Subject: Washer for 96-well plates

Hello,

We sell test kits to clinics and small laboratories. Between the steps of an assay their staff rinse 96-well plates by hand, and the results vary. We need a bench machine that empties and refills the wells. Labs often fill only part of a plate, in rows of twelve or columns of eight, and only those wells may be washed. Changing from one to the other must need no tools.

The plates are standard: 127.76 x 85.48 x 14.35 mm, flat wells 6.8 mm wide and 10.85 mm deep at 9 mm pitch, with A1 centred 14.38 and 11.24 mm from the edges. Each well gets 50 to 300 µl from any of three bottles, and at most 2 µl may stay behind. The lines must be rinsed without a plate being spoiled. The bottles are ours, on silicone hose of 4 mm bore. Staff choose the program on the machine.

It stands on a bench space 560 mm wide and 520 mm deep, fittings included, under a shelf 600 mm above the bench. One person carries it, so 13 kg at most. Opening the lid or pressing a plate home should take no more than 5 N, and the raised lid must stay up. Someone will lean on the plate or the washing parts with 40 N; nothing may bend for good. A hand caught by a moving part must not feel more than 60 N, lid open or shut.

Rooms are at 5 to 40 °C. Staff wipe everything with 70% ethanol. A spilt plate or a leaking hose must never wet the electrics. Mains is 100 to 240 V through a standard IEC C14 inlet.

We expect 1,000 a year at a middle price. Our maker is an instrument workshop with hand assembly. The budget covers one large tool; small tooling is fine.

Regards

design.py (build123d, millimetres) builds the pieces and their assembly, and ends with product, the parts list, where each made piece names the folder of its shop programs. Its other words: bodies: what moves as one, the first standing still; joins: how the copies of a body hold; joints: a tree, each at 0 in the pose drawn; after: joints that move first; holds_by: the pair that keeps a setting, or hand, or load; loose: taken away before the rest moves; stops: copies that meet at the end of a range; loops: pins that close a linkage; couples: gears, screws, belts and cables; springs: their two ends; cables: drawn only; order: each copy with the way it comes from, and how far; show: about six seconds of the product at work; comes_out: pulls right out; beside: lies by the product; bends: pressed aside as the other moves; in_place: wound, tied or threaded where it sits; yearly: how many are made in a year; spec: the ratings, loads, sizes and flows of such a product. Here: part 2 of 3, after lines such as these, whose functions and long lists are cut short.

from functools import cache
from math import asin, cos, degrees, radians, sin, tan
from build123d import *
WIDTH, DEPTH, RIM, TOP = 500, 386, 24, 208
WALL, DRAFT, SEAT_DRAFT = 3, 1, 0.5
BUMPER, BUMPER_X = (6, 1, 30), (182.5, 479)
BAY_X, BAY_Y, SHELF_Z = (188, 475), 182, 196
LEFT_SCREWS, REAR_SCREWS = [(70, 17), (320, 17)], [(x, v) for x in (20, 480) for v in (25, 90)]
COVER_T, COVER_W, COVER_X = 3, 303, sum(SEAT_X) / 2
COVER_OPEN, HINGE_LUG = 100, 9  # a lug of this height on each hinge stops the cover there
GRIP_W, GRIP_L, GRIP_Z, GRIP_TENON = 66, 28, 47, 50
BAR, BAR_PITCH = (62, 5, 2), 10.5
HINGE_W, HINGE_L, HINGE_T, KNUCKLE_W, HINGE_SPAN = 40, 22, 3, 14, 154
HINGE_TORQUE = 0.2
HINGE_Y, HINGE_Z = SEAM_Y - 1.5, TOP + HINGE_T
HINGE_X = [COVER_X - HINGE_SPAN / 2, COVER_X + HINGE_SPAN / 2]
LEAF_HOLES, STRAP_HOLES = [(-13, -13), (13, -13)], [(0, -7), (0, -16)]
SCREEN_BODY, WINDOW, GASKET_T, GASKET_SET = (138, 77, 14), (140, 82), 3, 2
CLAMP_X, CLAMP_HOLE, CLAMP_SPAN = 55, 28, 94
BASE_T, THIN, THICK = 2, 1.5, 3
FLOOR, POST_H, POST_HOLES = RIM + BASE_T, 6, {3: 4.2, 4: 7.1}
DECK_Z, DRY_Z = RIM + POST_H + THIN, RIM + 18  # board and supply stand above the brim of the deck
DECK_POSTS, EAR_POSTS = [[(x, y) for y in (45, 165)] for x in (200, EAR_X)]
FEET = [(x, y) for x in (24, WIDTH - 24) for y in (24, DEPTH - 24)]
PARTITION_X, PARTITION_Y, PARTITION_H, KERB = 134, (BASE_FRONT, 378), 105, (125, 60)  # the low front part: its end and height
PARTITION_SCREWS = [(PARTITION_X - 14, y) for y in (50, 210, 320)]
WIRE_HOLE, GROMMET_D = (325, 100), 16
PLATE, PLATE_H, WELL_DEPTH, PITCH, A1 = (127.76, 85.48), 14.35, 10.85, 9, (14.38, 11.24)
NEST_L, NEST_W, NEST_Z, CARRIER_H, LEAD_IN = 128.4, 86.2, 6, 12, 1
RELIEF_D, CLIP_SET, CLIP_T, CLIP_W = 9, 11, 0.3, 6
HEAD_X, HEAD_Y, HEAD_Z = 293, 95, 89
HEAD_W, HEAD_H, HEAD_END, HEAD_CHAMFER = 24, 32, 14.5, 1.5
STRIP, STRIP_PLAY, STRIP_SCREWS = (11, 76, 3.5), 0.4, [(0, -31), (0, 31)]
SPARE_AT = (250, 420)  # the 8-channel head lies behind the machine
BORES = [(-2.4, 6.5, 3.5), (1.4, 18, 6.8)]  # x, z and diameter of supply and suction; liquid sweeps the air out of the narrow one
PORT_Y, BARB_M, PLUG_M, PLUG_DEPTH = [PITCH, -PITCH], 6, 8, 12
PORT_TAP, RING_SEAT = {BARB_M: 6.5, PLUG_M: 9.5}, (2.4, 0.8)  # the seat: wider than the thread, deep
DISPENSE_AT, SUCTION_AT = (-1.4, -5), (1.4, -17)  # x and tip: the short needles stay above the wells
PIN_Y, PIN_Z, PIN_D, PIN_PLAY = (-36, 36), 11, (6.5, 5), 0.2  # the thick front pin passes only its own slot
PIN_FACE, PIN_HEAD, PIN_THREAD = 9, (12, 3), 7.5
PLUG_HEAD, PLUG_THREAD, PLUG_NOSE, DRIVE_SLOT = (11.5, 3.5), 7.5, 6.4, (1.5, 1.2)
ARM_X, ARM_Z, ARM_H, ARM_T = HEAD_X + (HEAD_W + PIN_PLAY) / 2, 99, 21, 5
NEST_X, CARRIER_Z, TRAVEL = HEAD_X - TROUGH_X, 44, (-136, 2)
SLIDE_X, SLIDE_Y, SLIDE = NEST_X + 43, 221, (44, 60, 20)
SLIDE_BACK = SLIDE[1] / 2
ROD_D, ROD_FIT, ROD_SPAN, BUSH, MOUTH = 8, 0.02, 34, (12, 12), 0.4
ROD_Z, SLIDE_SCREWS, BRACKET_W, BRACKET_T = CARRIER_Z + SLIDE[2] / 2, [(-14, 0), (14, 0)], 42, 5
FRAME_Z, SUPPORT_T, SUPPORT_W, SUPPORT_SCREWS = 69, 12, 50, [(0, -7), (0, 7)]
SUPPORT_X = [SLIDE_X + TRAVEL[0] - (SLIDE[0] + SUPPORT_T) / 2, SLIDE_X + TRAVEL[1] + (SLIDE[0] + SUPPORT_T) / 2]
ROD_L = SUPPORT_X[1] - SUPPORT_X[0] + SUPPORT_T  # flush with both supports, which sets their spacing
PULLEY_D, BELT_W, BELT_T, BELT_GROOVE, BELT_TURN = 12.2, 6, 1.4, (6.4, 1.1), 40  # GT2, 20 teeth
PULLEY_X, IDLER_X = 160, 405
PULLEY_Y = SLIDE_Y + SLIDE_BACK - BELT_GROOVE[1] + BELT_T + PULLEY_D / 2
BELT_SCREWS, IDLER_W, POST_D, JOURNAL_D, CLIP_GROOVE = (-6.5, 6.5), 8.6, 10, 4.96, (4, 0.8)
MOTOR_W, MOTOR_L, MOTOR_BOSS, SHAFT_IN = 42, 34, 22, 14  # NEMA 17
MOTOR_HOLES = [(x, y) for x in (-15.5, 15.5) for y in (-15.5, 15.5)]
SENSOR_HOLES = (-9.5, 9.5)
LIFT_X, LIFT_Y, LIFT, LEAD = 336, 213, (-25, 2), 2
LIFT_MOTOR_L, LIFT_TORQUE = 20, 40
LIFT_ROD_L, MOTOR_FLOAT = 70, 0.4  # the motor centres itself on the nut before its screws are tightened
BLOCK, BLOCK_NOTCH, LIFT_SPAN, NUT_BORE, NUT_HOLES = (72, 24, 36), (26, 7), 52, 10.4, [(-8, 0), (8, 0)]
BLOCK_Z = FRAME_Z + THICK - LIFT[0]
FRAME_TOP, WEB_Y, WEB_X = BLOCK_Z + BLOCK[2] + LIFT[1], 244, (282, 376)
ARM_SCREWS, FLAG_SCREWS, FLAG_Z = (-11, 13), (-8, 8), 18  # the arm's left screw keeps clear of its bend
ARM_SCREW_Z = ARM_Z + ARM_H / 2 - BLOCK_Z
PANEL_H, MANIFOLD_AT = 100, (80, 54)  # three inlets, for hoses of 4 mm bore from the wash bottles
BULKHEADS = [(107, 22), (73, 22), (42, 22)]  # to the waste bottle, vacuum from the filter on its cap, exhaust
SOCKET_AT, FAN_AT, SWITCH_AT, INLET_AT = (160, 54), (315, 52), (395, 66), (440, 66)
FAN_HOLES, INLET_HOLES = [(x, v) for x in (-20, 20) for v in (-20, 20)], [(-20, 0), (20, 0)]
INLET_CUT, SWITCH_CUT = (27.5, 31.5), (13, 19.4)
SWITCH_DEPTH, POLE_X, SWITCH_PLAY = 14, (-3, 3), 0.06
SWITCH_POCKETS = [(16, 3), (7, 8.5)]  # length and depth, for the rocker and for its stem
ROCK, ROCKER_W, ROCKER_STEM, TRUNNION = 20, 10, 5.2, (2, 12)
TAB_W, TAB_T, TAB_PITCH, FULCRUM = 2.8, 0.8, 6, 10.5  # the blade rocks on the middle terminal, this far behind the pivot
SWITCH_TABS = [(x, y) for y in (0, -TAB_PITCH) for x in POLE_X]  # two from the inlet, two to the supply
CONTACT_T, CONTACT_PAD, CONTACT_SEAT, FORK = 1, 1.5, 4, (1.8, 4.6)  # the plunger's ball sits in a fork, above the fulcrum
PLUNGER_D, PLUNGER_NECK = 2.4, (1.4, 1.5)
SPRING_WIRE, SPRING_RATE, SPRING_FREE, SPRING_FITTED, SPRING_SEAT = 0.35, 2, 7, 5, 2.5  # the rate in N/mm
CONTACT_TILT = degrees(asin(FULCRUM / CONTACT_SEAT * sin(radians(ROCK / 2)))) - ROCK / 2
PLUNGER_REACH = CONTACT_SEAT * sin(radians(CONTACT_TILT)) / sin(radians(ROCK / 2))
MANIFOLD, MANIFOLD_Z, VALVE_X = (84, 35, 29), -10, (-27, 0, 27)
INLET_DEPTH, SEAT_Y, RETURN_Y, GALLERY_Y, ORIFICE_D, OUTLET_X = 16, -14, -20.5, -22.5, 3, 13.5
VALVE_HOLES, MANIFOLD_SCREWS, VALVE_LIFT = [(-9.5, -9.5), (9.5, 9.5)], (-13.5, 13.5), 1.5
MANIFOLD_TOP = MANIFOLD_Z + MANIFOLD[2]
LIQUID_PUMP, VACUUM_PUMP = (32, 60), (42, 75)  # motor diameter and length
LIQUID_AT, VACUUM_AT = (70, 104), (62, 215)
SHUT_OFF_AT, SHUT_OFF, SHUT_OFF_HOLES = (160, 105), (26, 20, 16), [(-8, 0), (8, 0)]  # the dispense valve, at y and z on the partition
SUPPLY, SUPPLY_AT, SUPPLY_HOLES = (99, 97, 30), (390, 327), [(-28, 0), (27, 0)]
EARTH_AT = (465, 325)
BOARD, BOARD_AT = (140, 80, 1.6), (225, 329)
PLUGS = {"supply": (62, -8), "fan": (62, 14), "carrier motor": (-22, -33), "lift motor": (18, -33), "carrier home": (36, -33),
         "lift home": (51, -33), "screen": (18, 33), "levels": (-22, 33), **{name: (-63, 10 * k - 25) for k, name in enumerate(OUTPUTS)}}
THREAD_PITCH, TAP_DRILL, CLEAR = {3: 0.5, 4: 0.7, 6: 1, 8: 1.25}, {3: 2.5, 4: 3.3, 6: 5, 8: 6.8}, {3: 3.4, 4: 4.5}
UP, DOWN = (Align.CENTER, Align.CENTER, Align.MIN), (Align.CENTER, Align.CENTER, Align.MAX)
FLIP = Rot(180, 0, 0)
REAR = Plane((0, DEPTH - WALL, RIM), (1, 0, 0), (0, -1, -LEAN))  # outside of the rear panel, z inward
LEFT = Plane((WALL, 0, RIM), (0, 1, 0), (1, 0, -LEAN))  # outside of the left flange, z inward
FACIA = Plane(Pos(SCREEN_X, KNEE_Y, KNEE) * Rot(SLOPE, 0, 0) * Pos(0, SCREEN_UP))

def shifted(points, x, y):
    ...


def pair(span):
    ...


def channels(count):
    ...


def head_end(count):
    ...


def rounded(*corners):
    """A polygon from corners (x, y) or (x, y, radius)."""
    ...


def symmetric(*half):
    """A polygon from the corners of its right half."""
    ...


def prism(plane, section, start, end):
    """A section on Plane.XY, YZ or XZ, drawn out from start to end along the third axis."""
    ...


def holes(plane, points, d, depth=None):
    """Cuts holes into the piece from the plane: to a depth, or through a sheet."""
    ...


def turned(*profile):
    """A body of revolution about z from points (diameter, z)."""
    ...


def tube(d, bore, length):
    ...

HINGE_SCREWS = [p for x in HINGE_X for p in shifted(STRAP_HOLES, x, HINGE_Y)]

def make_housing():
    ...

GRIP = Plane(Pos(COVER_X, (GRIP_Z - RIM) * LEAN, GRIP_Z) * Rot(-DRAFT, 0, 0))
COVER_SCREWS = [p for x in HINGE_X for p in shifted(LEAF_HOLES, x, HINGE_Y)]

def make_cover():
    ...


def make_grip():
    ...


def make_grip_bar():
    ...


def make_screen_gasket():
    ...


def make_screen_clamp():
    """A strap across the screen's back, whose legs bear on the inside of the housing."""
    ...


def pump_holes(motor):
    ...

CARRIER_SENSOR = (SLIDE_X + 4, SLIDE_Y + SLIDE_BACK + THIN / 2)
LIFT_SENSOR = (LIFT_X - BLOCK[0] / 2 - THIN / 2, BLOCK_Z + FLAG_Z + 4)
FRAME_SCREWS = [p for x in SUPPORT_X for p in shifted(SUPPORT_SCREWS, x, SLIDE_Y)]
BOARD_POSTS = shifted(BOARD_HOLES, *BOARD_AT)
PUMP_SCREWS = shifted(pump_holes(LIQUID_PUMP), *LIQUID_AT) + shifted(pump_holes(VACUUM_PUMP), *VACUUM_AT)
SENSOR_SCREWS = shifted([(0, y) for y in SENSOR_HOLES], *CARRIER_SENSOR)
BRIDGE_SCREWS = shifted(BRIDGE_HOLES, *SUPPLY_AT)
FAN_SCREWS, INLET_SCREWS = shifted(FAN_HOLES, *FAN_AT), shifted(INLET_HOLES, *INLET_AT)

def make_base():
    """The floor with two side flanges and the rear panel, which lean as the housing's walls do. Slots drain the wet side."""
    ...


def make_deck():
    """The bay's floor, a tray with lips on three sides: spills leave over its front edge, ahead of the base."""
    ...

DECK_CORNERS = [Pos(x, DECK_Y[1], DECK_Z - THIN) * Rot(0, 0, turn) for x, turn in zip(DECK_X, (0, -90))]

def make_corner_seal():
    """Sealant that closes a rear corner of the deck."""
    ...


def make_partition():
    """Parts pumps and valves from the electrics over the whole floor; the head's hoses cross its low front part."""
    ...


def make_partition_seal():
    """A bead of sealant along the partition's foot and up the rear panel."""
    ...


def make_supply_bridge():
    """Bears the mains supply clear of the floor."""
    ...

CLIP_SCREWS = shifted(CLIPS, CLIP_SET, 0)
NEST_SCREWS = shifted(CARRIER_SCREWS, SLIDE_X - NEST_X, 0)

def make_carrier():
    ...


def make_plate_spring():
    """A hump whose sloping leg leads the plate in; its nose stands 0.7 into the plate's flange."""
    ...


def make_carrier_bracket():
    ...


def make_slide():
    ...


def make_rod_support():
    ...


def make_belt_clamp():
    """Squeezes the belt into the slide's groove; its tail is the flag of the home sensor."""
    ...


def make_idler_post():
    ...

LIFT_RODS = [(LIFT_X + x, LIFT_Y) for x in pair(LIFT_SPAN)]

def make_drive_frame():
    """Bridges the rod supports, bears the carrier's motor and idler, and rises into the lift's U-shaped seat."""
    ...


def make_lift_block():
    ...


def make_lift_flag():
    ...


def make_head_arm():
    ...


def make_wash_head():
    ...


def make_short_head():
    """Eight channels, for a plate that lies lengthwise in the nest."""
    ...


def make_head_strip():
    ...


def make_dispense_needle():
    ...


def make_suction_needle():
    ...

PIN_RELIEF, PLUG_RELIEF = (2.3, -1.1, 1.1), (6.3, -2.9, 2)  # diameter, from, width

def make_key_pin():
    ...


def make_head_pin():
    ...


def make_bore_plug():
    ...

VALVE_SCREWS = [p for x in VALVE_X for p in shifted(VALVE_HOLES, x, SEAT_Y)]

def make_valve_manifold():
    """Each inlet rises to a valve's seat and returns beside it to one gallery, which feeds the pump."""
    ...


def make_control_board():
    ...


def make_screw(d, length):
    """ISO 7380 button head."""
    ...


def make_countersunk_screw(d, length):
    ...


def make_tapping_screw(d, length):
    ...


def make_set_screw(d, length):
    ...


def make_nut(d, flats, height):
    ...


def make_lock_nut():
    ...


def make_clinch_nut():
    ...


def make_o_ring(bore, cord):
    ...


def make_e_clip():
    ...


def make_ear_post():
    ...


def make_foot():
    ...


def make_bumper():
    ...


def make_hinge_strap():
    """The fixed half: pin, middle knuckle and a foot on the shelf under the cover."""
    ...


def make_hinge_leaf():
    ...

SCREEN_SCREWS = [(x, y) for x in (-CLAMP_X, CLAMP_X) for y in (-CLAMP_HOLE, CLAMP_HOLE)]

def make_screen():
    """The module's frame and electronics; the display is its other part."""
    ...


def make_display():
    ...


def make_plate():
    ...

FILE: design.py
def make_motor(shaft, length):
    with BuildPart() as part:
        Box(MOTOR_W, MOTOR_W, length, align=UP)
        chamfer(part.edges().filter_by(Axis.Z), 4)
        Cylinder(MOTOR_BOSS / 2, 2, align=DOWN)
        holes(Plane.XY.offset(SHAFT_IN), [(0, 0)], shaft + 0.05, SHAFT_IN + 2)
        holes(Plane.XY.offset(4.5), MOTOR_HOLES, 3, 4.5)
    return part.part


def make_motor_shaft():
    with BuildPart() as part:
        add(turned((0, SHAFT_IN), (5, SHAFT_IN), (5, -24), (0, -24)))
        with Locations((2, 0, -4)):
            Box(2, 5, 20, align=(Align.MIN, Align.CENTER, Align.MAX), mode=Mode.SUBTRACT)
    return part.part


def make_pulley():
    with BuildPart() as part:
        add(turned((5, -5), (16, -5), (16, -3.5), (PULLEY_D, -3.5), (PULLEY_D, 3.5), (16, 3.5), (16, 11), (5, 11)))
        holes(Plane.YZ.offset(8), [(0, 7.5)], 3, 8)
    return part.part


def make_idler():
    w = IDLER_W / 2
    return turned((5, -w), (16, -w), (16, -3.5), (PULLEY_D, -3.5), (PULLEY_D, 3.5), (16, 3.5), (16, w), (5, w))


def make_belt():
    with BuildPart() as part:
        with BuildSketch():  # belt, pulley and idler have GT2 teeth
            SlotCenterToCenter(IDLER_X - PULLEY_X, PULLEY_D + 2 * BELT_T)
            SlotCenterToCenter(IDLER_X - PULLEY_X, PULLEY_D, mode=Mode.SUBTRACT)
        extrude(amount=BELT_W / 2, both=True)
    return part.part


def make_rod(length):
    return turned((0, 0), (ROD_D - 1, 0), (ROD_D, 0.5), (ROD_D, length - 0.5), (ROD_D - 1, length), (0, length))


def make_lift_rod():
    with BuildPart() as part:
        add(make_rod(LIFT_ROD_L))
        holes(Plane(FLIP), [(0, 0)], 4, 8)
    return part.part


def make_lead_nut():
    with BuildPart() as part:
        add(turned((8, -11.5), (10.2, -11.5), (10.2, 0), (22, 0), (22, 3.5), (8, 3.5)))
        holes(Plane.XY, NUT_HOLES, CLEAR[3])
    return part.part


def make_sensor():
    with BuildPart() as part:
        Box(24.5, 6.3, 3, align=UP)
        Box(12, 6.3, 10.8, align=UP)
        with Locations((0, 0, 3)):
            Box(3.2, 6.3, 10, align=UP, mode=Mode.SUBTRACT)
        holes(Plane.XY, [(x, 0) for x in SENSOR_HOLES], 3.2)
    return part.part


def barb(z, way=1):
    """The outline of a barb for a hose of 4 mm bore, from z outward."""
    return [(d, z + way * h) for d, h in ((4.2, 0), (4.2, 6), (5, 6), (3.8, 10))]


def make_barb():
    with BuildPart() as part:
        add(turned((3, -5), (6, -5), (6, 3), *barb(3), (3, 13)))
        add(make_nut(3, 9, 3))
    return part.part


def make_bulkhead():
    """A barb on each side of the panel."""
    with BuildPart() as part:
        add(turned((3, -19), *barb(-9, -1)[::-1], (8, -9), (8, 3), *barb(3), (3, 13)))
        add(make_nut(3, 13, 3))
    return part.part


def make_dispense_valve():
    """Between pump and head: it cuts the dose off."""
    length, _, height = SHUT_OFF
    with BuildPart() as part:
        Box(*SHUT_OFF, align=UP)
        Cylinder(9.5, height + 28, align=UP)
        for side in (-1, 1):
            add(facing(side * length / 2, 0, height / 2 + 2, (side, 0, 0)) * turned((3, 0), *barb(0), (3, 10)))
        holes(Plane(FLIP), SHUT_OFF_HOLES, 3, 6)
    return part.part


def make_valve():
    with BuildPart() as part:
        Box(26, 26, 6, align=UP)
        Cylinder(10, 36, align=UP)
        add(turned((0, 0), (17, 0), (17, 3), (8.1, 3), (8.1, 16 + VALVE_LIFT), (0, 16 + VALVE_LIFT)), mode=Mode.SUBTRACT)
        add(tube(22, 18, 1.2), mode=Mode.SUBTRACT)
        holes(Plane.XY, VALVE_HOLES, CLEAR[3])
    return part.part


def make_valve_plunger():
    """Its narrow rubber nose shuts the orifice."""
    return turned((0, 0), (4.5, 0), (4.5, 1), (8, 1), (8, 16), (0, 16))


def pump_top(motor):
    return motor[0] + 22


def make_pump(motor):
    """A diaphragm pump on four sleeved rubber feet, its two barbs upright on the head."""
    d, length = motor
    with BuildPart() as part:
        with Locations(*pump_holes(motor)):
            Cylinder(4.5, 7, align=UP)
        with Locations((0, length / 2, 5)):
            Box(d + 24, length + 12, 2, align=UP)
        with Locations((0, 0, 7)):
            Box(d + 2, 30, pump_top(motor) - 7, align=UP)
        with Locations(Plane.XZ.offset(-15)), Locations((0, d / 2 + 10)):
            Cylinder(d / 2, length, align=DOWN)
        for x in pair(d - 12):
            add(Pos(x, 0) * turned((3, pump_top(motor)), *barb(pump_top(motor)), (3, pump_top(motor) + 10)))
        holes(Plane.XY.offset(7), pump_holes(motor), CLEAR[3], 7)
    return part.part


def make_supply():
    with BuildPart() as part:
        Box(*SUPPLY, align=UP)
        with Locations((SUPPLY[0] / 2, 0, 16)):
            Box(24, 60, SUPPLY[2], align=UP, mode=Mode.SUBTRACT)  # terminal strip
        holes(Plane.XY.offset(5), SUPPLY_HOLES, 3, 5)
    return part.part


def make_fan():
    with BuildPart() as part:
        Box(50, 50, 10, align=UP)
        Cylinder(24, 10, align=UP, mode=Mode.SUBTRACT)
        Cylinder(11, 10, align=UP)
        with PolarLocations(17, 7):
            Box(15, 8, 1, rotation=(35, 0, 0), align=(Align.CENTER, Align.MIN, Align.MIN))
        holes(Plane.XY.offset(10), FAN_HOLES, 3.3, 10)
    return part.part


def make_inlet():
    """IEC 60320 C14, with a drawer for two 5 x 20 fuses."""
    with BuildPart() as part:
        Box(48, 34, 3, align=UP)
        Box(INLET_CUT[0] - 0.4, INLET_CUT[1] - 0.4, 22, align=DOWN)
        add(prism(Plane.XY, rounded((-12, -3), (12, -3), (12, 8), (7, 13), (-7, 13), (-12, 8)), -14, 3), mode=Mode.SUBTRACT)
        for x, y, length in ((-7, 3, 12), (7, 3, 12), (0, 7, 15)):
            with Locations((x, y, -14)):
                Box(2, 4, length, align=UP)
        with Locations((0, -10, 3)):
            Box(24, 9, 1, align=UP)
        holes(Plane.XY, INLET_HOLES, CLEAR[3])
    return part.part


def make_switch():
    """The body. A slot guides each blade, and a step in it is the blade's rest when off."""
    w, h = SWITCH_CUT
    end, step, floor, rest = TAB_PITCH + CONTACT_PAD, TAB_PITCH - CONTACT_PAD / 2, 2 - SWITCH_DEPTH, TAB_T / 2 - FULCRUM
    slot = rounded((-end, 0), (-end, floor), (step, floor), (step, rest), (end, rest), (end, 0))
    with BuildPart() as part:
        Box(w + 2, h + 2, 2, align=UP)
        Box(w - 0.2, h - 0.2, SWITCH_DEPTH, align=DOWN)
        add(prism(Plane.YZ, rounded((-h / 2 - 0.4, -BASE_T), (-h / 2 + 0.2, -7), (h / 2 - 0.2, -7), (h / 2 + 0.4, -BASE_T)), *pair(6)))
        for length, depth in SWITCH_POCKETS:
            with Locations((0, 0, -depth)):
                Box(ROCKER_W + 0.2, length, SWITCH_DEPTH, align=UP, mode=Mode.SUBTRACT)
        Cylinder((TRUNNION[0] + SWITCH_PLAY) / 2, TRUNNION[1] + 0.2, rotation=(0, 90, 0), mode=Mode.SUBTRACT)
        add([Pos(x, 0) * prism(Plane.YZ, slot, *pair(CONTACT_T + 0.2)) for x in POLE_X], mode=Mode.SUBTRACT)
        add([place * make_switch_terminal() for place in at(SWITCH_TABS, -FULCRUM)], mode=Mode.SUBTRACT)
    return part.part


def make_switch_terminal():
    """Its round edge bears the blade."""
    with BuildPart() as part:
        Box(TAB_W, TAB_T, SWITCH_DEPTH - FULCRUM, align=DOWN)  # it meets its wire flush with the body's back
        Cylinder(TAB_T / 2, TAB_W, rotation=(0, 90, 0))
    return part.part


def make_rocker():
    """Its stem has a bore for the spring and plunger of each pole."""
    with BuildPart() as part:
        add(prism(Plane.YZ, symmetric((2, -ROCKER_STEM), (2, -2), (5.5, -2), (7.2, 4.2), (0, 3.5)), *pair(ROCKER_W)))
        Cylinder(TRUNNION[0] / 2, TRUNNION[1], rotation=(0, 90, 0))
        holes(Plane.XY.offset(SPRING_SEAT), [(x, 0) for x in POLE_X], PLUNGER_D + SWITCH_PLAY, SPRING_SEAT + ROCKER_STEM)
    return part.part


def make_switch_plunger():
    (neck, shoulder), top = PLUNGER_NECK, PLUNGER_REACH + SPRING_SEAT - SPRING_FITTED
    with BuildPart() as part:
        Sphere(PLUNGER_D / 2)
        add(turned((0, 0), (neck, 0), (neck, shoulder), (PLUNGER_D, shoulder), (PLUNGER_D, top), (0, top)))
    return part.part


def make_contact_blade():
    """A see-saw on edge: a notch for the middle terminal, a fork that takes the plunger's ball from the side, and a pad under each arm."""
    heel, toe = (TAB_PITCH + y for y in pair(CONTACT_PAD))
    arm = [Vector(y, TAB_T / 2 + z).rotate(Axis.Z, CONTACT_TILT) for y, z in ((heel, 0), (toe, 0), (toe, 1.2))]
    outline = symmetric((1, 0), *[(p.X, p.Y) for p in arm], (FORK[0], CONTACT_SEAT / 2), FORK)
    with BuildPart() as part:
        add(prism(Plane.YZ, outline, *pair(CONTACT_T)))
        holes(Plane.YZ, [(0, -SWITCH_PLAY / 2)], TAB_T + SWITCH_PLAY)
        holes(Plane.YZ, [(0, CONTACT_SEAT + SWITCH_PLAY / 2)], PLUNGER_D + SWITCH_PLAY)
    return part.part


def make_socket():
    return turned((0, -14), (12, -14), (12, 0), (17, 0), (17, 3), (12, 3), (12, 12), (9, 12), (9, 4), (0, 4))


def make_grommet():
    d, t = GROMMET_D, THIN / 2
    return turned((12, -t - 2), (d + 4, -t - 2), (d + 4, -t), (d, -t), (d, t), (d + 4, t), (d + 4, t + 2), (12, t + 2))


def make_earth_lug():
    with BuildPart() as part:
        add(tube(8, 4.3, 0.8))
        with Locations((0, 8, 0)):
            Box(4, 10, 0.8, align=UP)
    return part.part


# Places
def at(points, z, turn=Location(), on=Location()):
    return [on * Pos(x, y, z) * turn for x, y in points]


def facing(x, y, z, way):
    return Plane((x, y, z), z_dir=way).location


HEAD, NEST = Pos(HEAD_X, HEAD_Y, HEAD_Z), Pos(NEST_X, HEAD_Y, CARRIER_Z)
SPARE = Pos(*SPARE_AT, HEAD_H) * Rot(0, 0, 90) * FLIP
HEADS = [(HEAD, 12), (SPARE, 8)]
SLIDE_AT, BLOCK_AT = Pos(SLIDE_X, SLIDE_Y, ROD_Z), Pos(LIFT_X, LIFT_Y, BLOCK_Z)
PANEL, GLASS = REAR.location, FACIA.location
VALVES = PANEL * Pos(*MANIFOLD_AT, BASE_T) * Rot(-90, 0, 0)
CARRIER_MOTOR, LIFT_MOTOR = Pos(PULLEY_X, PULLEY_Y, FRAME_Z + THICK), Pos(LIFT_X, LIFT_Y, FRAME_TOP + THICK)
SWITCH = PANEL * Pos(*SWITCH_AT) * Rot(0, 180, 0)
ROCKER = SWITCH * Rot(ROCK / 2, 0, 0)
SWITCH_SPRINGS, PLUNGERS = [[ROCKER * Pos(x, 0, z) for x in POLE_X] for z in (SPRING_SEAT - SPRING_FITTED, -PLUNGER_REACH)]
CONTACT_BLADES = at(SWITCH_TABS[:2], -FULCRUM, Rot(-CONTACT_TILT, 0, 0), SWITCH)
PLUG_SEATS = [head * facing(x, side * head_end(count), z, (0, side, 0)) for head, count in HEADS for side in (-1, 1) for x, z, _ in BORES]
PLUG_SEATS += [VALVES * facing(end * MANIFOLD[0] / 2, GALLERY_Y, 0, (end, 0, 0)) for end in (-1, 1)]
HEAD_BARBS = [head * facing(-HEAD_W / 2, y, z, (-1, 0, 0)) for head, _ in HEADS for y, (_, z, _) in zip(PORT_Y, BORES)]
INLETS, OUTLET = [VALVES * facing(x, 0, 0, (0, 1, 0)) for x in VALVE_X], VALVES * facing(OUTLET_X, -MANIFOLD[1], 0, (0, -1, 0))
BARB_SEATS = [*HEAD_BARBS, *INLETS, OUTLET]
PIN_SEATS = [[head * facing(HEAD_W / 2, y, PIN_Z, (1, 0, 0)) for head, _ in HEADS] for y in PIN_Y]
NEEDLE_SEATS = [[head * Pos(x, y, tip) for head, count in HEADS for y in channels(count)] for x, tip in (DISPENSE_AT, SUCTION_AT)]
BULKHEAD_SEATS = at(BULKHEADS, 0, FLIP, PANEL)
DISPENSE_VALVE = Plane((PARTITION_X - THIN / 2, *SHUT_OFF_AT), (0, 1, 0), (-1, 0, 0)).location
VALVE_SEATS = at([(x, SEAT_Y) for x in VALVE_X], MANIFOLD_TOP, on=VALVES)
SENSORS = [Pos(*CARRIER_SENSOR, FLOOR) * Rot(0, 0, 90), Pos(LIFT_SENSOR[0], WEB_Y, LIFT_SENSOR[1]) * Rot(90, 0, 0)]
BUSH_SEATS = [SLIDE_AT * facing(end * SLIDE[0] / 2, y, 0, (-end, 0, 0)) for end in (-1, 1) for y in pair(ROD_SPAN)]
BUSH_SEATS += at(LIFT_RODS, BLOCK_Z) + at(LIFT_RODS, BLOCK_Z + BLOCK[2], FLIP)
CLINCH_SEATS = at(FEET, FLOOR) + at(PARTITION_SCREWS + BRIDGE_SCREWS, RIM, FLIP) + at(LEFT_SCREWS, BASE_T, on=LEFT.location) + at(REAR_SCREWS, BASE_T, on=PANEL)
EARTH_SEATS = [Pos(*EARTH_AT, FLOOR), Pos(*EARTH_AT, FLOOR + 4.5) * Rot(0, 0, 180)]  # the inlet's wire under a nut of its own, then the supply's
PLATE_AT = NEST * Pos(PLATE[1] / 2, 0, NEST_Z) * Rot(0, 0, 90)

if __name__ == "__main__":
    def copies(part, places):
        return [place * part for place in places]

    assembly = Compound(children=[
        Location() * make_base(),  # Base-1
        Location() * make_housing(),  # Housing-1
        Location() * make_deck(),  # Deck-1
        *copies(make_corner_seal(), DECK_CORNERS),  # Corner seal
        Location() * make_partition(),  # Partition-1
        Location() * make_partition_seal(),  # Partition seal-1
        *copies(make_clinch_nut(), CLINCH_SEATS),  # Clinch nut
        *copies(make_foot(), at(FEET, RIM)),  # Foot
        *copies(make_screw(4, 10), at(FEET, RIM - 6, FLIP)),  # Foot screw
        *copies(tube(POST_HOLES[4], 4, POST_H), at(DECK_POSTS, RIM)),  # Deck post
        *copies(make_screw(4, 6), at(DECK_POSTS, DECK_Z)),  # Deck screw
        *copies(make_ear_post(), at(EAR_POSTS, RIM)),  # Ear post
        *copies(make_tapping_screw(3.9, 19), at(EAR_POSTS, RIM - 0.5, FLIP)),  # Ear screw
        *copies(make_screw(4, 6), at(PARTITION_SCREWS, FLOOR + THIN)),  # Partition screw
        *copies(make_screw(4, 8), at(LEFT_SCREWS, -WALL, FLIP, LEFT.location) + at(REAR_SCREWS, -WALL, FLIP, PANEL)),  # Case screw
        facing(PARTITION_X, *WIRE_HOLE, (1, 0, 0)) * make_grommet(),  # Grommet-1
        Location() * make_cover(),  # Cover-1
        *copies(make_bumper(), at([(x - COVER_X, COVER_T + BUMPER[1]) for x in BUMPER_X], 0, on=GRIP.location)),  # Bumper
        GRIP.location * make_grip(),  # Grip-1
        *copies(make_grip_bar(), at([(0, -BAR_PITCH * k - 3.5) for k in range(3)], COVER_T / 2, on=GRIP.location)),  # Grip bar
        *copies(make_hinge_strap(), at([(x, HINGE_Y) for x in HINGE_X], HINGE_Z)),  # Hinge strap
        *copies(make_hinge_leaf(), at([(x, HINGE_Y) for x in HINGE_X], HINGE_Z)),  # Hinge leaf
        *copies(tube(7, 3.2, 0.5), at(COVER_SCREWS, TOP - COVER_T, FLIP)),  # Cover washer
        *copies(make_screw(3, 6), at(COVER_SCREWS, TOP - COVER_T - 0.5, FLIP)),  # Cover screw
        *copies(make_screw(3, 6), at(HINGE_SCREWS, SHELF_Z - WALL, FLIP)),  # Hinge screw
        GLASS * make_screen(),  # Screen-1
        GLASS * Pos(0, 0, GASKET_SET) * make_display(),  # Display-1
        GLASS * make_screen_gasket(),  # Screen gasket-1
        *copies(make_screen_clamp(), at([(-CLAMP_X, 0), (CLAMP_X, 0)], 0, on=GLASS)),  # Screen clamp
        *copies(make_screw(3, 6), at(SCREEN_SCREWS, -SCREEN_BODY[2] - THIN, FLIP, GLASS)),  # Screen screw
        *copies(make_rod_support(), at([(x, SLIDE_Y) for x in SUPPORT_X], FLOOR)),  # Rod support
        *copies(make_rod(ROD_L), [facing((sum(SUPPORT_X) - ROD_L) / 2, SLIDE_Y + y, ROD_Z, (1, 0, 0)) for y in pair(ROD_SPAN)]),  # Carrier rod
        *copies(make_set_screw(4, 8), at([(x, SLIDE_Y + y) for x in SUPPORT_X for y in pair(ROD_SPAN)], ROD_Z + ROD_D / 2 + 8)),  # Rod set screw
        SLIDE_AT * make_slide(),  # Slide-1
        *copies(tube(BUSH[0] + 0.04, ROD_D + 0.04, BUSH[1]), BUSH_SEATS),  # Bush
        Pos(SLIDE_X, 0, CARRIER_Z - BRACKET_T) * make_carrier_bracket(),  # Carrier bracket-1
        *copies(make_screw(4, 20), at(SLIDE_SCREWS, SLIDE[2] / 2 - BRACKET_T, on=SLIDE_AT)),  # Slide screw
        NEST * make_carrier(),  # Carrier-1
        *copies(make_countersunk_screw(4, 10), at(NEST_SCREWS, NEST_Z - 0.22, on=NEST)),  # Carrier screw
        *copies(make_plate_spring(), at(CLIP_SCREWS, CARRIER_H, on=NEST)),  # Plate spring
        *copies(make_screw(3, 8), at(CLIP_SCREWS, CARRIER_H + CLIP_T, on=NEST)),  # Spring screw
        PLATE_AT * make_plate(),  # Microplate-1
        SLIDE_AT * Pos(0, SLIDE_BACK) * make_belt_clamp(),  # Belt clamp-1
        *copies(make_screw(3, 6), [SLIDE_AT * facing(0, SLIDE_BACK + THIN, z, (0, 1, 0)) for z in BELT_SCREWS]),  # Belt screw
        Location() * make_drive_frame(),  # Drive frame-1
        *copies(make_screw(4, 10), at(FRAME_SCREWS, FRAME_Z + THICK)),  # Frame screw
        *copies(make_screw(4, 10), at(FRAME_SCREWS, RIM, FLIP)),  # Drive screw
        CARRIER_MOTOR * make_motor(5, MOTOR_L),  # Carrier motor-1
        CARRIER_MOTOR * make_motor_shaft(),  # Motor shaft-1
        *copies(make_screw(3, 6), [p for motor in (CARRIER_MOTOR, LIFT_MOTOR) for p in at(MOTOR_HOLES, -THICK, FLIP, motor)]),  # Motor screw
        Pos(PULLEY_X, PULLEY_Y, ROD_Z) * make_pulley(),  # Pulley-1
        facing(PULLEY_X + 7, PULLEY_Y, ROD_Z + 7.5, (1, 0, 0)) * make_set_screw(3, 5),  # Pulley set screw-1
        Pos(IDLER_X, PULLEY_Y, FRAME_Z) * make_idler_post(),  # Idler post-1
        Pos(IDLER_X, PULLEY_Y, FRAME_Z + THICK) * make_screw(4, 8),  # Idler screw-1
        Pos(IDLER_X, PULLEY_Y, ROD_Z) * make_idler(),  # Idler-1
        Pos(IDLER_X, PULLEY_Y, ROD_Z - IDLER_W / 2 - 0.95) * make_e_clip(),  # Idler clip-1
        Pos((PULLEY_X + IDLER_X) / 2, PULLEY_Y, ROD_Z) * make_belt(),  # Belt-1
        *copies(make_lift_rod(), at(LIFT_RODS, FRAME_Z + THICK)),  # Lift rod
        *copies(make_screw(4, 10), at(LIFT_RODS, FRAME_Z, FLIP)),  # Rod screw
        BLOCK_AT * make_lift_block(),  # Lift block-1
        BLOCK_AT * Pos(0, 0, BLOCK[2] - BLOCK_NOTCH[1]) * make_lead_nut(),  # Lead nut-1
        *copies(make_screw(3, 10), at(NUT_HOLES, BLOCK[2] - BLOCK_NOTCH[1] + 3.5, on=BLOCK_AT)),  # Nut screw
        LIFT_MOTOR * make_motor(8, LIFT_MOTOR_L),  # Lift motor-1
        LIFT_MOTOR * turned((0, SHAFT_IN), (8, SHAFT_IN), (8, -60), (0, -60)),  # Lead screw-1
        BLOCK_AT * Pos(-BLOCK[0] / 2, 0, FLAG_Z) * make_lift_flag(),  # Lift flag-1
        *copies(make_screw(3, 6), [BLOCK_AT * facing(-BLOCK[0] / 2 - THIN, y, FLAG_Z, (-1, 0, 0)) for y in FLAG_SCREWS]),  # Flag screw
        *copies(make_sensor(), SENSORS),  # Home sensor
        *copies(make_screw(3, 10), at(SENSOR_SCREWS, FLOOR + 3)),  # Sensor screw
        *copies(make_lock_nut(), at(SENSOR_SCREWS, RIM, FLIP)),  # Sensor nut
        *copies(make_screw(3, 6), [SENSORS[1] * Pos(x, 0, 3) for x in SENSOR_HOLES]),  # Lift sensor screw
        Location() * make_head_arm(),  # Head arm-1
        *copies(make_screw(4, 12), [BLOCK_AT * facing(x, -BLOCK[1] / 2 - ARM_T, ARM_SCREW_Z, (0, -1, 0)) for x in ARM_SCREWS]),  # Arm screw
        HEAD * make_wash_head(),  # Wash head-1
        HEAD * Pos(0, 0, HEAD_H - THIN) * make_head_strip(),  # Head strip-1
        *copies(make_screw(3, 6), at(STRIP_SCREWS, HEAD_H, on=HEAD)),  # Strip screw
        SPARE * make_short_head(),  # Short head-1
        *copies(make_dispense_needle(), NEEDLE_SEATS[0]),  # Dispense needle
        *copies(make_suction_needle(), NEEDLE_SEATS[1]),  # Suction needle
        *copies(make_key_pin(), PIN_SEATS[0]),  # Key pin
        *copies(make_head_pin(), PIN_SEATS[1]),  # Head pin
        *copies(make_bore_plug(), PLUG_SEATS),  # Bore plug
        *copies(make_barb(), BARB_SEATS),  # Barb
        *copies(make_o_ring(PLUG_M, 1), [seat * Pos(0, 0, -RING_SEAT[1] / 2) for seat in PLUG_SEATS]),  # Bore plug ring
        *copies(make_o_ring(BARB_M, 1), [seat * Pos(0, 0, -RING_SEAT[1] / 2) for seat in BARB_SEATS]),  # Barb ring
        VALVES * make_valve_manifold(),  # Valve manifold-1
        *copies(make_screw(3, 8), at(shifted([(x, 0) for x in MANIFOLD_SCREWS], *MANIFOLD_AT), 0, FLIP, PANEL)),  # Manifold screw
        *copies(make_valve(), VALVE_SEATS),  # Valve
        *copies(make_valve_plunger(), VALVE_SEATS),  # Valve plunger
        *copies(make_o_ring(18, 1.5), [seat * Pos(0, 0, 0.6) for seat in VALVE_SEATS]),  # Valve ring
        *copies(make_screw(3, 12), at(VALVE_SCREWS, MANIFOLD_TOP + 6, on=VALVES)),  # Valve screw
        DISPENSE_VALVE * make_dispense_valve(),  # Dispense valve-1
        *copies(make_screw(3, 6), at(SHUT_OFF_HOLES, -THIN, FLIP, DISPENSE_VALVE)),  # Dispense valve screw
        *copies(make_bulkhead(), BULKHEAD_SEATS),  # Bulkhead
        *copies(make_nut(8, 13, 4), at(BULKHEADS, BASE_T, on=PANEL)),  # Bulkhead nut
        Pos(*LIQUID_AT, FLOOR) * make_pump(LIQUID_PUMP),  # Liquid pump-1
        Pos(*VACUUM_AT, FLOOR) * make_pump(VACUUM_PUMP),  # Vacuum pump-1
        *copies(make_screw(3, 14), at(PUMP_SCREWS, RIM, FLIP)),  # Pump screw
        *copies(make_lock_nut(), at(PUMP_SCREWS, FLOOR + 7)),  # Pump nut
        Pos(*SUPPLY_AT, FLOOR) * make_supply_bridge(),  # Supply bridge-1
        *copies(make_screw(4, 6), at(BRIDGE_SCREWS, FLOOR + THIN)),  # Bridge screw
        Pos(*SUPPLY_AT, DRY_Z) * make_supply(),  # Power supply-1
        *copies(make_screw(3, 5), at(shifted(SUPPLY_HOLES, *SUPPLY_AT), DRY_Z - THIN, FLIP)),  # Supply screw

        Pos(*BOARD_AT, DRY_Z) * make_control_board(),  # Control board-1
        *copies(tube(POST_HOLES[3], 3, DRY_Z - RIM), at(BOARD_POSTS, RIM)),  # Board post
        *copies(make_screw(3, 6), at(BOARD_POSTS, DRY_Z + BOARD[2])),  # Board screw
        PANEL * Pos(*FAN_AT, BASE_T) * make_fan(),  # Fan-1
        *copies(make_tapping_screw(4.2, 13), at(FAN_SCREWS, 0, FLIP, PANEL)),  # Fan screw
        PANEL * Pos(*INLET_AT) * Rot(0, 180, 0) * make_inlet(),  # Mains inlet-1
        *copies(make_screw(3, 10), at(INLET_SCREWS, -3, FLIP, PANEL)),  # Inlet screw
        *copies(make_lock_nut(), at(INLET_SCREWS, BASE_T, Rot(0, 0, 90), PANEL)),  # Inlet nut
        SWITCH * make_switch(),  # Mains switch-1
        *copies(make_switch_terminal(), at(SWITCH_TABS, -FULCRUM, on=SWITCH)),  # Switch terminal
        *copies(make_contact_blade(), CONTACT_BLADES),  # Contact blade
        *copies(make_switch_plunger(), PLUNGERS),  # Switch plunger
        *copies(tube(PLUNGER_D, PLUNGER_D - 2 * SPRING_WIRE, SPRING_FITTED), SWITCH_SPRINGS),  # Switch spring
        ROCKER * make_rocker(),  # Rocker-1
        PANEL * Pos(*SOCKET_AT) * FLIP * make_socket(),  # Level socket-1
        PANEL * Pos(*SOCKET_AT, BASE_T) * make_nut(12, 18, 6),  # Socket nut-1
        Pos(*EARTH_AT, RIM) * turned((0, 0), (4, 0), (4, 12), (0, 12)),  # Earth stud-1
        *copies(make_earth_lug(), EARTH_SEATS),  # Earth lug
        *copies(tube(8, 4.3, 0.5), [seat * Pos(0, 0, 0.8) for seat in EARTH_SEATS]),  # Lock washer
        *copies(make_nut(4, 7, 3.2), [seat * Pos(0, 0, 1.3) for seat in EARTH_SEATS]),  # Earth nut
    ])


# The product
def each(name, *numbers):
    """The copies of a piece: each("Foot", 4) for the first four, each("Bush", 5, 8) for a run."""
    first, last = (1, *numbers)[-2:]
    return [f"{name}-{k}" for k in range(first, last + 1)]


def made(material, finish, **more):
    return {"material": material, "finish": finish, **more}


def bought(name, finish, material, grams, **more):
    return {"bought": name, "finish": finish, "material": material, "grams": grams, **more}


def thread(male, d, pitch, start, end):
    return {"male": male, "d": d, "pitch": pitch, "from": list(start), "to": list(end)}


def nuts_in(points, d, z0, z1):
    return [thread(False, d, THREAD_PITCH[d], (x, y, z0), (x, y, z1)) for x, y in points]


def xyz(place, *local):
    return [round(v, 3) for v in (place * Pos(*local or (0, 0, 0))).position]


def way(place, *local):
    return [round(v, 5) for v in (place * Pos(*local or (0, 0, 1))).position - place.position]


def put(names, side, travel=40, **more):
    return {"put": names if isinstance(names, list) else [names], "from": list(side), "travel": travel, **more}


def group(name, first, *steps):
    return {"group": name, "steps": [{"put": [first]}, *steps]}


def port_steps(name, seats, numbers):
    """An O-ring, then its plug or barb, into each port."""
    return [put(f"{piece}-{k}", way(seats[k - 1]), 15) for k in numbers for piece in (name + " ring", name)]


X, Y, Z = (1, 0, 0), (0, 1, 0), (0, 0, 1)
LEFTWARD, FORWARD, BELOW = (-1, 0, 0), (0, -1, 0), (0, 0, -1)
INSIDE, OUTSIDE = way(PANEL), way(PANEL, 0, 0, -1)
STEEL, STAINLESS, ALUMINIUM, ACETAL = "steel DC01", "stainless steel 304", "aluminium 6061-T6", "acetal (POM)"
PETG, BLUE = "copolyester", "#0b4fa8 clear"
PIN = made("stainless steel 303", "stainless steel", threads=[thread(True, 3, 0.5, (0, 0, PIN_RELIEF[1]), (0, 0, -PIN_THREAD))])

MADE = {
    "Housing": made("ABS V0", "white paint"), "Cover": made(PETG, BLUE), "Grip": made(PETG, BLUE),
    "Grip bar": made(PETG, "#e4ebf7 plastic"), "Screen gasket": made("foam", "black foam"), "Screen clamp": made(STAINLESS, "stainless steel"),
    "Base": made(STEEL, "black paint"), "Deck": made(STEEL, "black paint"), "Partition": made(STAINLESS, "stainless steel"),
    "Carrier": made(ACETAL, "black plastic"), "Plate spring": made("stainless spring steel 301", "stainless steel", flexible=True),
    "Carrier bracket": made(STAINLESS, "stainless steel"), "Slide": made(ALUMINIUM, "black anodised aluminium"),
    "Rod support": made(ALUMINIUM, "black anodised aluminium"), "Belt clamp": made(STAINLESS, "stainless steel"),
    "Idler post": made("stainless steel 303", "stainless steel"), "Drive frame": made(STEEL, "black paint"),
    "Lift block": made(ALUMINIUM, "black anodised aluminium"), "Lift flag": made(STAINLESS, "stainless steel"),
    "Head arm": made(STAINLESS, "stainless steel"), "Wash head": made(ACETAL, "white plastic"),
    "Dispense needle": made("stainless steel 316", "stainless steel"), "Suction needle": made("stainless steel 316", "stainless steel"),
    "Head pin": PIN, "Bore plug": made(ACETAL, "#f0ead8 plastic", threads=[thread(True, PLUG_M, 1.25, (0, 0, PLUG_RELIEF[1]), (0, 0, -PLUG_THREAD))]),
    "Valve manifold": made(ACETAL, "white plastic"), "Control board": made("FR4", "green plastic"), "Key pin": PIN,
    "Short head": made(ACETAL, "white plastic"), "Head strip": made(STAINLESS, "stainless steel"), "Supply bridge": made(STAINLESS, "stainless steel"),
}
STANDARD = {
    "ISO7380 M3x6": ["Cover screw", "Hinge screw", "Screen screw", "Belt screw", "Motor screw", "Flag screw", "Lift sensor screw", "Board screw",
                     "Strip screw", "Dispense valve screw"], "ISO7089 M3": ["Cover washer"],
    "ISO7380 M3x5": ["Supply screw"], "ISO7380 M3x8": ["Manifold screw", "Spring screw"], "ISO7380 M3x10": ["Nut screw", "Sensor screw", "Inlet screw"],
    "ISO7380 M3x12": ["Valve screw"], "ISO7380 M3x14": ["Pump screw"], "ISO10511 M3": ["Pump nut", "Sensor nut", "Inlet nut"],
    "TAPPING 3.9x19": ["Ear screw"], "TAPPING 4.2x13": ["Fan screw"], "CLINCH M4": ["Clinch nut"],
    "ISO7380 M4x6": ["Partition screw", "Deck screw", "Bridge screw"], "ISO7380 M4x8": ["Case screw", "Idler screw"], "ISO7380 M4x20": ["Slide screw"],
    "ISO7380 M4x10": ["Foot screw", "Rod screw", "Frame screw", "Drive screw"], "ISO7380 M4x12": ["Arm screw"], "ISO10642 M4x10": ["Carrier screw"],
    "ISO4026 M4x8": ["Rod set screw"], "ISO4026 M3x5": ["Pulley set screw"], "STANDOFF M4x6": ["Deck post"], "STANDOFF M3x18": ["Board post"],
    "STUD M4x12": ["Earth stud"], "ISO4032 M4": ["Earth nut"], "ISO4035 M8": ["Bulkhead nut"], "ISO4035 M12x1": ["Socket nut"], "DIN6799 4": ["Idler clip"],
}
HINGE_UNIT, SCREEN_UNIT = f"friction torque hinge 40 mm, {HINGE_TORQUE} N m, stop at {COVER_OPEN} degrees", "TFT touchscreen module 5.7 inch, serial, 5 V 2 W"
STEPPER = "stepper motor NEMA 17 x 34, 24 V 0.6 A 0.28 N m"
LIFT_STEPPER = f"flat stepper motor NEMA 17 x {LIFT_MOTOR_L} with lead screw Tr8x2, 24 V 0.3 A {LIFT_TORQUE / 1000} N m"
VALVE_UNIT = "solenoid valve 2/2, flange mount, spring shut, EPDM seat, 24 V 3 W"
SWITCH_UNIT = f"rocker switch, two poles, 250 V 6 A, 4 N; its compression springs {SPRING_RATE} N/mm, free length {SPRING_FREE}"
BOUGHT = {
    "Foot": bought("rubber foot 26 x 24 with steel washer", "black rubber", "rubber", 12),
    "Ear post": bought("press-in standoff with knurl and flange, plain bore 5 x 6", "zinc steel", "steel", 1.6),
    "Corner seal": bought("polyurethane seam sealant, fillet", "black rubber", "rubber", 0.4),
    "Partition seal": bought("polyurethane seam sealant, bead", "black rubber", "rubber", 6),
    "Bumper": bought("self-adhesive silicone strip 6 x 1 x 30", "white rubber", "silicone", 0.2),
    "Grommet": bought("grommet 16 x 12", "black rubber", "rubber", 1),
    "Hinge strap": bought(HINGE_UNIT, "#d2d2d4 paint", "stainless steel", 15, threads=nuts_in(STRAP_HOLES, 3, SHELF_Z - HINGE_Z, SHELF_Z - TOP)),
    "Hinge leaf": bought(HINGE_UNIT, "#d2d2d4 paint", "stainless steel", 18, threads=nuts_in(LEAF_HOLES, 3, -HINGE_T, 0)),
    "Screen": bought(SCREEN_UNIT, "#2b2b2b plastic", "PC", 190, threads=nuts_in(SCREEN_SCREWS, 3, -SCREEN_BODY[2], 6 - SCREEN_BODY[2])),
    "Display": bought(SCREEN_UNIT, "#1238a8 plastic", "glass", 35),
    "Microplate": bought("96-well ELISA plate, SBS, flat bottom", "#e8ecf0 plastic", "PS", 45, prop=True),
    "Carrier rod": bought("hardened and ground stainless shaft 8 h6 x 206", "chrome", "stainless steel 420", 78),
    "Lift rod": bought("hardened and ground stainless shaft 8 h6 x 70, one end tapped M4", "chrome", "stainless steel 420", 26, threads=nuts_in([(0, 0)], 4, 0, 8)),
    "Bush": bought("sintered bronze bush 8 x 12 x 12", "bronze", "sintered bronze", 5),
    "Carrier motor": bought(STEPPER, "black paint", "steel", 210, threads=nuts_in(MOTOR_HOLES, 3, 0, 4.5)),
    "Motor shaft": bought(STEPPER, "steel", "steel", 7),
    "Lift motor": bought(LIFT_STEPPER, "black paint", "steel", 120, threads=nuts_in(MOTOR_HOLES, 3, 0, 4.5)),
    "Lead screw": bought(LIFT_STEPPER, "stainless steel", "stainless steel", 40, threads=[thread(True, 8, LEAD, (0, 0, -2), (0, 0, -60))]),
    "Lead nut": bought("flanged lead nut Tr8x2", "brass", "brass", 12, threads=[thread(False, 8, LEAD, (0, 0, 3.5), (0, 0, -11.5))]),
    "Pulley": bought("timing pulley GT2, 20 teeth, bore 5", "aluminium", "aluminium", 6, threads=[thread(False, 3, 0.5, (8, 0, 7.5), (2.5, 0, 7.5))]),
    "Idler": bought("idler pulley GT2, 20 teeth, on ball bearings, bore 5", "aluminium", "aluminium", 6),
    "Belt": bought("timing belt GT2 530 x 6", "black rubber", "rubber", 5),
    "Home sensor": bought("slotted optical switch with leads, 5 V 0.1 W", "black plastic", "PC", 3),
    "Barb": bought("hose barb M6 for 4 mm bore, PP", "white plastic", "PP", 1, threads=[thread(True, 6, 1, (0, 0, -1), (0, 0, -5))]),
    "Bulkhead": bought("bulkhead hose barb M8 for 4 mm bore, PP", "white plastic", "PP", 2, threads=[thread(True, 8, 1.25, (0, 0, 0), (0, 0, -9))]),
    "Dispense valve": bought("solenoid valve 2/2, spring shut, isolated by an EPDM diaphragm, barbs for 4 mm bore, 24 V 3 W", "black plastic", "PPS-GF40", 60,
                             threads=nuts_in(SHUT_OFF_HOLES, 3, 0, 6)),
    **{name: {"bought": "ORING " + size, "material": "rubber EPDM"} for name, size in (("Barb ring", "6x1"), ("Bore plug ring", "8x1"), ("Valve ring", "18x1.5"))},
    "Valve": bought(VALVE_UNIT, "black plastic", "PPS-GF40", 55), "Valve plunger": bought(VALVE_UNIT, "stainless steel", "stainless steel 430", 6),
    "Liquid pump": bought("diaphragm liquid pump 0.6 l/min, 24 V 8 W, on rubber feet", "dark grey plastic", "PP", 230),
    "Vacuum pump": bought("diaphragm vacuum pump 12 l/min, 60 kPa, 24 V 15 W, on rubber feet", "dark grey plastic", "PP", 420),
    "Power supply": bought("enclosed power supply 100-240 V to 24 V 75 W", "aluminium", "aluminium", 250, threads=nuts_in(SUPPLY_HOLES, 3, 0, 5)),
    "Fan": bought("fan 50 x 10, 24 V 1.5 W", "black plastic", "PBT-GF30 V0", 18),
    "Mains inlet": bought("mains inlet IEC 60320 C14 with two fuses T3.15 A 250 V", "black plastic", "PA6-GF30 V0", 22),
    "Mains switch": bought(SWITCH_UNIT, "black plastic", "PA6", 3), "Rocker": bought(SWITCH_UNIT, "black plastic", "PA6", 1),
    "Switch terminal": bought(SWITCH_UNIT, "silver", "brass C260", 0.07), "Contact blade": bought(SWITCH_UNIT, "silver", "copper", 0.2),
    "Switch plunger": bought(SWITCH_UNIT, "white plastic", "PA6", 0.02), "Switch spring": bought(SWITCH_UNIT, "steel", "spring steel", 0.05),
    "Level socket": bought("panel socket M12, 5 poles, for the bottles' float switches", "nickel", "brass", 15, threads=[thread(True, 12, 1, (0, 0, 0), (0, 0, -14))]),
    "Earth lug": bought("ring terminal M4", "tin", "copper", 0.5), "Lock washer": bought("toothed lock washer DIN 6797 M4", "zinc steel", "spring steel", 0.1),
}


def cable(d, finish, *points, last="frame"):
    """A hose or wire that runs smoothly through the points; its far end may lie on a moving body."""
    points = [Vector(p) for p in points]
    ways = [(b - a).normalized() for a, b in zip(points[:1] + points, points[1:] + points[-1:])]
    bodies = ["frame"] * (len(points) - 2) + [last] * 2
    return {"d": d, "finish": finish, "through": [[body, xyz(Pos(p)), xyz(Pos(w))] for body, p, w in zip(bodies, points, ways)]}


def leads(apart, *points):
    """A red and a black wire from a load's two terminals, one over the other, to a plug of the board."""
    gaps = [apart] * 2 + [(0, 0, 3)] * (len(points) - 4) + [(0, 2.5, 0)] * 2
    return [cable(WIRE, colour + " plastic", *[Vector(p) + Vector(gap) * side for p, gap in zip(points, gaps)]) for colour, side in (("red", -0.5), ("black", 0.5))]


def leaving(place, start, length=15):
    return xyz(place, 0, 0, start), xyz(place, 0, 0, start + length)


def entering(place, start, length=15):
    return leaving(place, start, length)[::-1]


def socket(name):
    return entering(Pos(*BOARD_AT, DRY_Z) * Pos(*PLUGS[name]), BOARD[2], 20)


def pump_port(place, motor, side):
    return Pos(*place, FLOOR) * Pos(side * (motor[0] - 12) / 2, 0, pump_top(motor))


def pump_end(place, motor):
    return facing(place[0], place[1] + 15 + motor[1], FLOOR + motor[0] / 2 + 10, Y)


def through_grommet(k):
    return [(PARTITION_X + x, WIRE_HOLE[0] + 1.4 * (k - 2.5), WIRE_HOLE[1]) for x in (-8, 8)]


def valve_port(side):
    return DISPENSE_VALVE * facing(side * SHUT_OFF[0] / 2, 0, SHUT_OFF[2] / 2 + 2, (side, 0, 0))


def terminal(k):
    """The supply's screw terminals from the rear: L, N, earth, 0 V, 24 V."""
    return Pos(*SUPPLY_AT, DRY_Z) * Pos(SUPPLY[0] / 2 - 6, 9.5 * (2 - k), 16)


def tag(place, x, y, depth):
    return PANEL * Pos(*place) * Pos(x, y, depth)


# Silicone hoses of 4 mm bore and the harness, whose grey cords have three to five cores
HOSE, WIRE, CORD = (7, "#e6e6e0 rubber"), 1.3, (3.5, "grey plastic")
LUGS = [seat * Pos(0, 11, 0.8) for seat in EARTH_SEATS]
CABLES = [
    cable(*HOSE, *leaving(OUTLET, 3), (92, 270, 115), (66, 150, 140), *entering(pump_port(LIQUID_AT, LIQUID_PUMP, -1), 0, 25)),
    cable(*HOSE, *leaving(pump_port(LIQUID_AT, LIQUID_PUMP, 1), 0, 20), (80, 135, 122), (82, 190, 116), (102, 212, 108), *entering(valve_port(1), 0, 20)),
    cable(*HOSE, *leaving(valve_port(-1), 0, 20), (145, HEAD_Y + 9, 102), (BAY_X[0], HEAD_Y + 6, 100), (228, HEAD_Y + 12, 106), *entering(HEAD_BARBS[0], 3), last="head"),
    cable(*HOSE, *leaving(BULKHEAD_SEATS[0] * FLIP, 9), (108, 290, 50), (108, 170, 55), (110, 110, 75), (130, HEAD_Y - 8, 106), (BAY_X[0], HEAD_Y - 6, 113),
          (228, HEAD_Y - 12, 118), *entering(HEAD_BARBS[1], 3), last="head"),
    cable(*HOSE, *leaving(BULKHEAD_SEATS[1] * FLIP, 9), (56, 322, 70), (47, 285, 112), (47, 242, 134), *entering(pump_port(VACUUM_AT, VACUUM_PUMP, -1), 0, 22)),
    cable(*HOSE, *leaving(pump_port(VACUUM_AT, VACUUM_PUMP, 1), 0, 30), (62, 240, 150), (28, 275, 125), (24, 318, 70), *entering(BULKHEAD_SEATS[2] * FLIP, 9)),
    *[wire for colour, side, k in (("brown", -1, 0), ("blue", 1, 1)) for wire in (
        cable(2.4, colour + " plastic", *leaving(tag(INLET_AT, 7 * side, 3, 22), 0, 12 + 3 * side), *entering(tag(SWITCH_AT, -POLE_X[k], 0, SWITCH_DEPTH), 0, 20 + 3 * side)),
        cable(2.4, colour + " plastic", *leaving(tag(SWITCH_AT, -POLE_X[k], -TAB_PITCH, SWITCH_DEPTH), 0, 14 + 5 * side), *entering(terminal(k), 0, 22)))],
    cable(2.4, "#7ab520 plastic", *leaving(tag(INLET_AT, 0, 10, 22), 0, 20), *entering(LUGS[0], 0, 30)),
    cable(2.4, "#7ab520 plastic", *leaving(LUGS[1], 0, 22), *entering(terminal(2), 0, 14)),
    *[cable(2, colour + " plastic", *leaving(terminal(k), 0, 20), (SUPPLY_AT[0], SUPPLY_AT[1] - 3 * k, 86), *[Vector(p) + (0, side, 0) for p in socket("supply")])
      for colour, k, side in (("black", 3, 2), ("red", 4, -2))],
    *leads((0, 4, 0), *leaving(tag(FAN_AT, -25, -15, BASE_T + 5) * Rot(0, -90, 0), 0, 6), *socket("fan")),
    *leads((0, 0, 8), *leaving(pump_end(LIQUID_AT, LIQUID_PUMP), 0, 6), (100, 196, 70), (104, 290, 85), *through_grommet(0), *socket("liquid pump")),
    *leads((0, 0, 8), *leaving(pump_end(VACUUM_AT, VACUUM_PUMP), 0, 8), (80, 320, 95), *through_grommet(1), *socket("vacuum pump")),
    *[wire for k, seat in enumerate(VALVE_SEATS, 1) for wire in
      leads((0, 0, 8), *leaving(seat * facing(0, -10, 28, FORWARD), 0, 26 - 6 * k), *through_grommet(k + 1), *socket(f"valve {k}"))],
    *leads((0, 0, 4), *leaving(DISPENSE_VALVE * facing(9.5, 0, SHUT_OFF[2] + 22, X), 0, 8), (100, 215, 92), (116, 290, 105), *through_grommet(5), *socket("dispense valve")),
    cable(*CORD, *leaving(CARRIER_MOTOR * facing(0, MOTOR_W / 2, MOTOR_L - 6, Y), 0, 10), *socket("carrier motor")),
    cable(*CORD, *leaving(LIFT_MOTOR * facing(0, MOTOR_W / 2, LIFT_MOTOR_L - 6, Y), 0, 20), (270, 288, 120), *socket("lift motor")),
    cable(2.5, CORD[1], *leaving(SENSORS[0] * facing(5, 3.15, 1.5, Y), 0, 6), (325, 274, 33), (290, 278, 62), *socket("carrier home")),
    cable(2.5, CORD[1], *leaving(SENSORS[1] * facing(-12.25, 0, 1.5, LEFTWARD), 0, 10), (272, 270, 105), *socket("lift home")),
    cable(*CORD, *leaving(GLASS * FLIP, SCREEN_BODY[2], 10), (110, 130, 165), (150, 260, 160), (225, 350, 100), *socket("screen")),
    cable(*CORD, *leaving(tag(SOCKET_AT, 0, 0, 14), 0, 10), *socket("levels")),
]


def act(name, joint, grip, at, by, *curve, hold="Base-1"):
    return {"act": name, "joint": joint, "from": curve[0][0], "to": curve[-1][0], "grip": grip, "at": at, "hold": hold, "by": by,
            "curve": [list(point) for point in curve], "source": "worked"}


HINGES = [[f"Hinge strap-{k}", f"Hinge leaf-{k}"] for k in (1, 2)] + [f"friction of two bought torque hinges, {HINGE_TORQUE} N m each"]
PLATE_SPRINGS = [[f"Plate spring-{k}", "Microplate-1"] for k in (1, 2)]
TOGGLES = [[f"Switch plunger-{k}", f"Contact blade-{k}"] for k in (1, 2)]
GRIP_AT, PLATE_TOP = xyz(GRIP.location, 0, 6 - GRIP_L, 0), xyz(PLATE_AT, 0, 0, PLATE_H - 3)
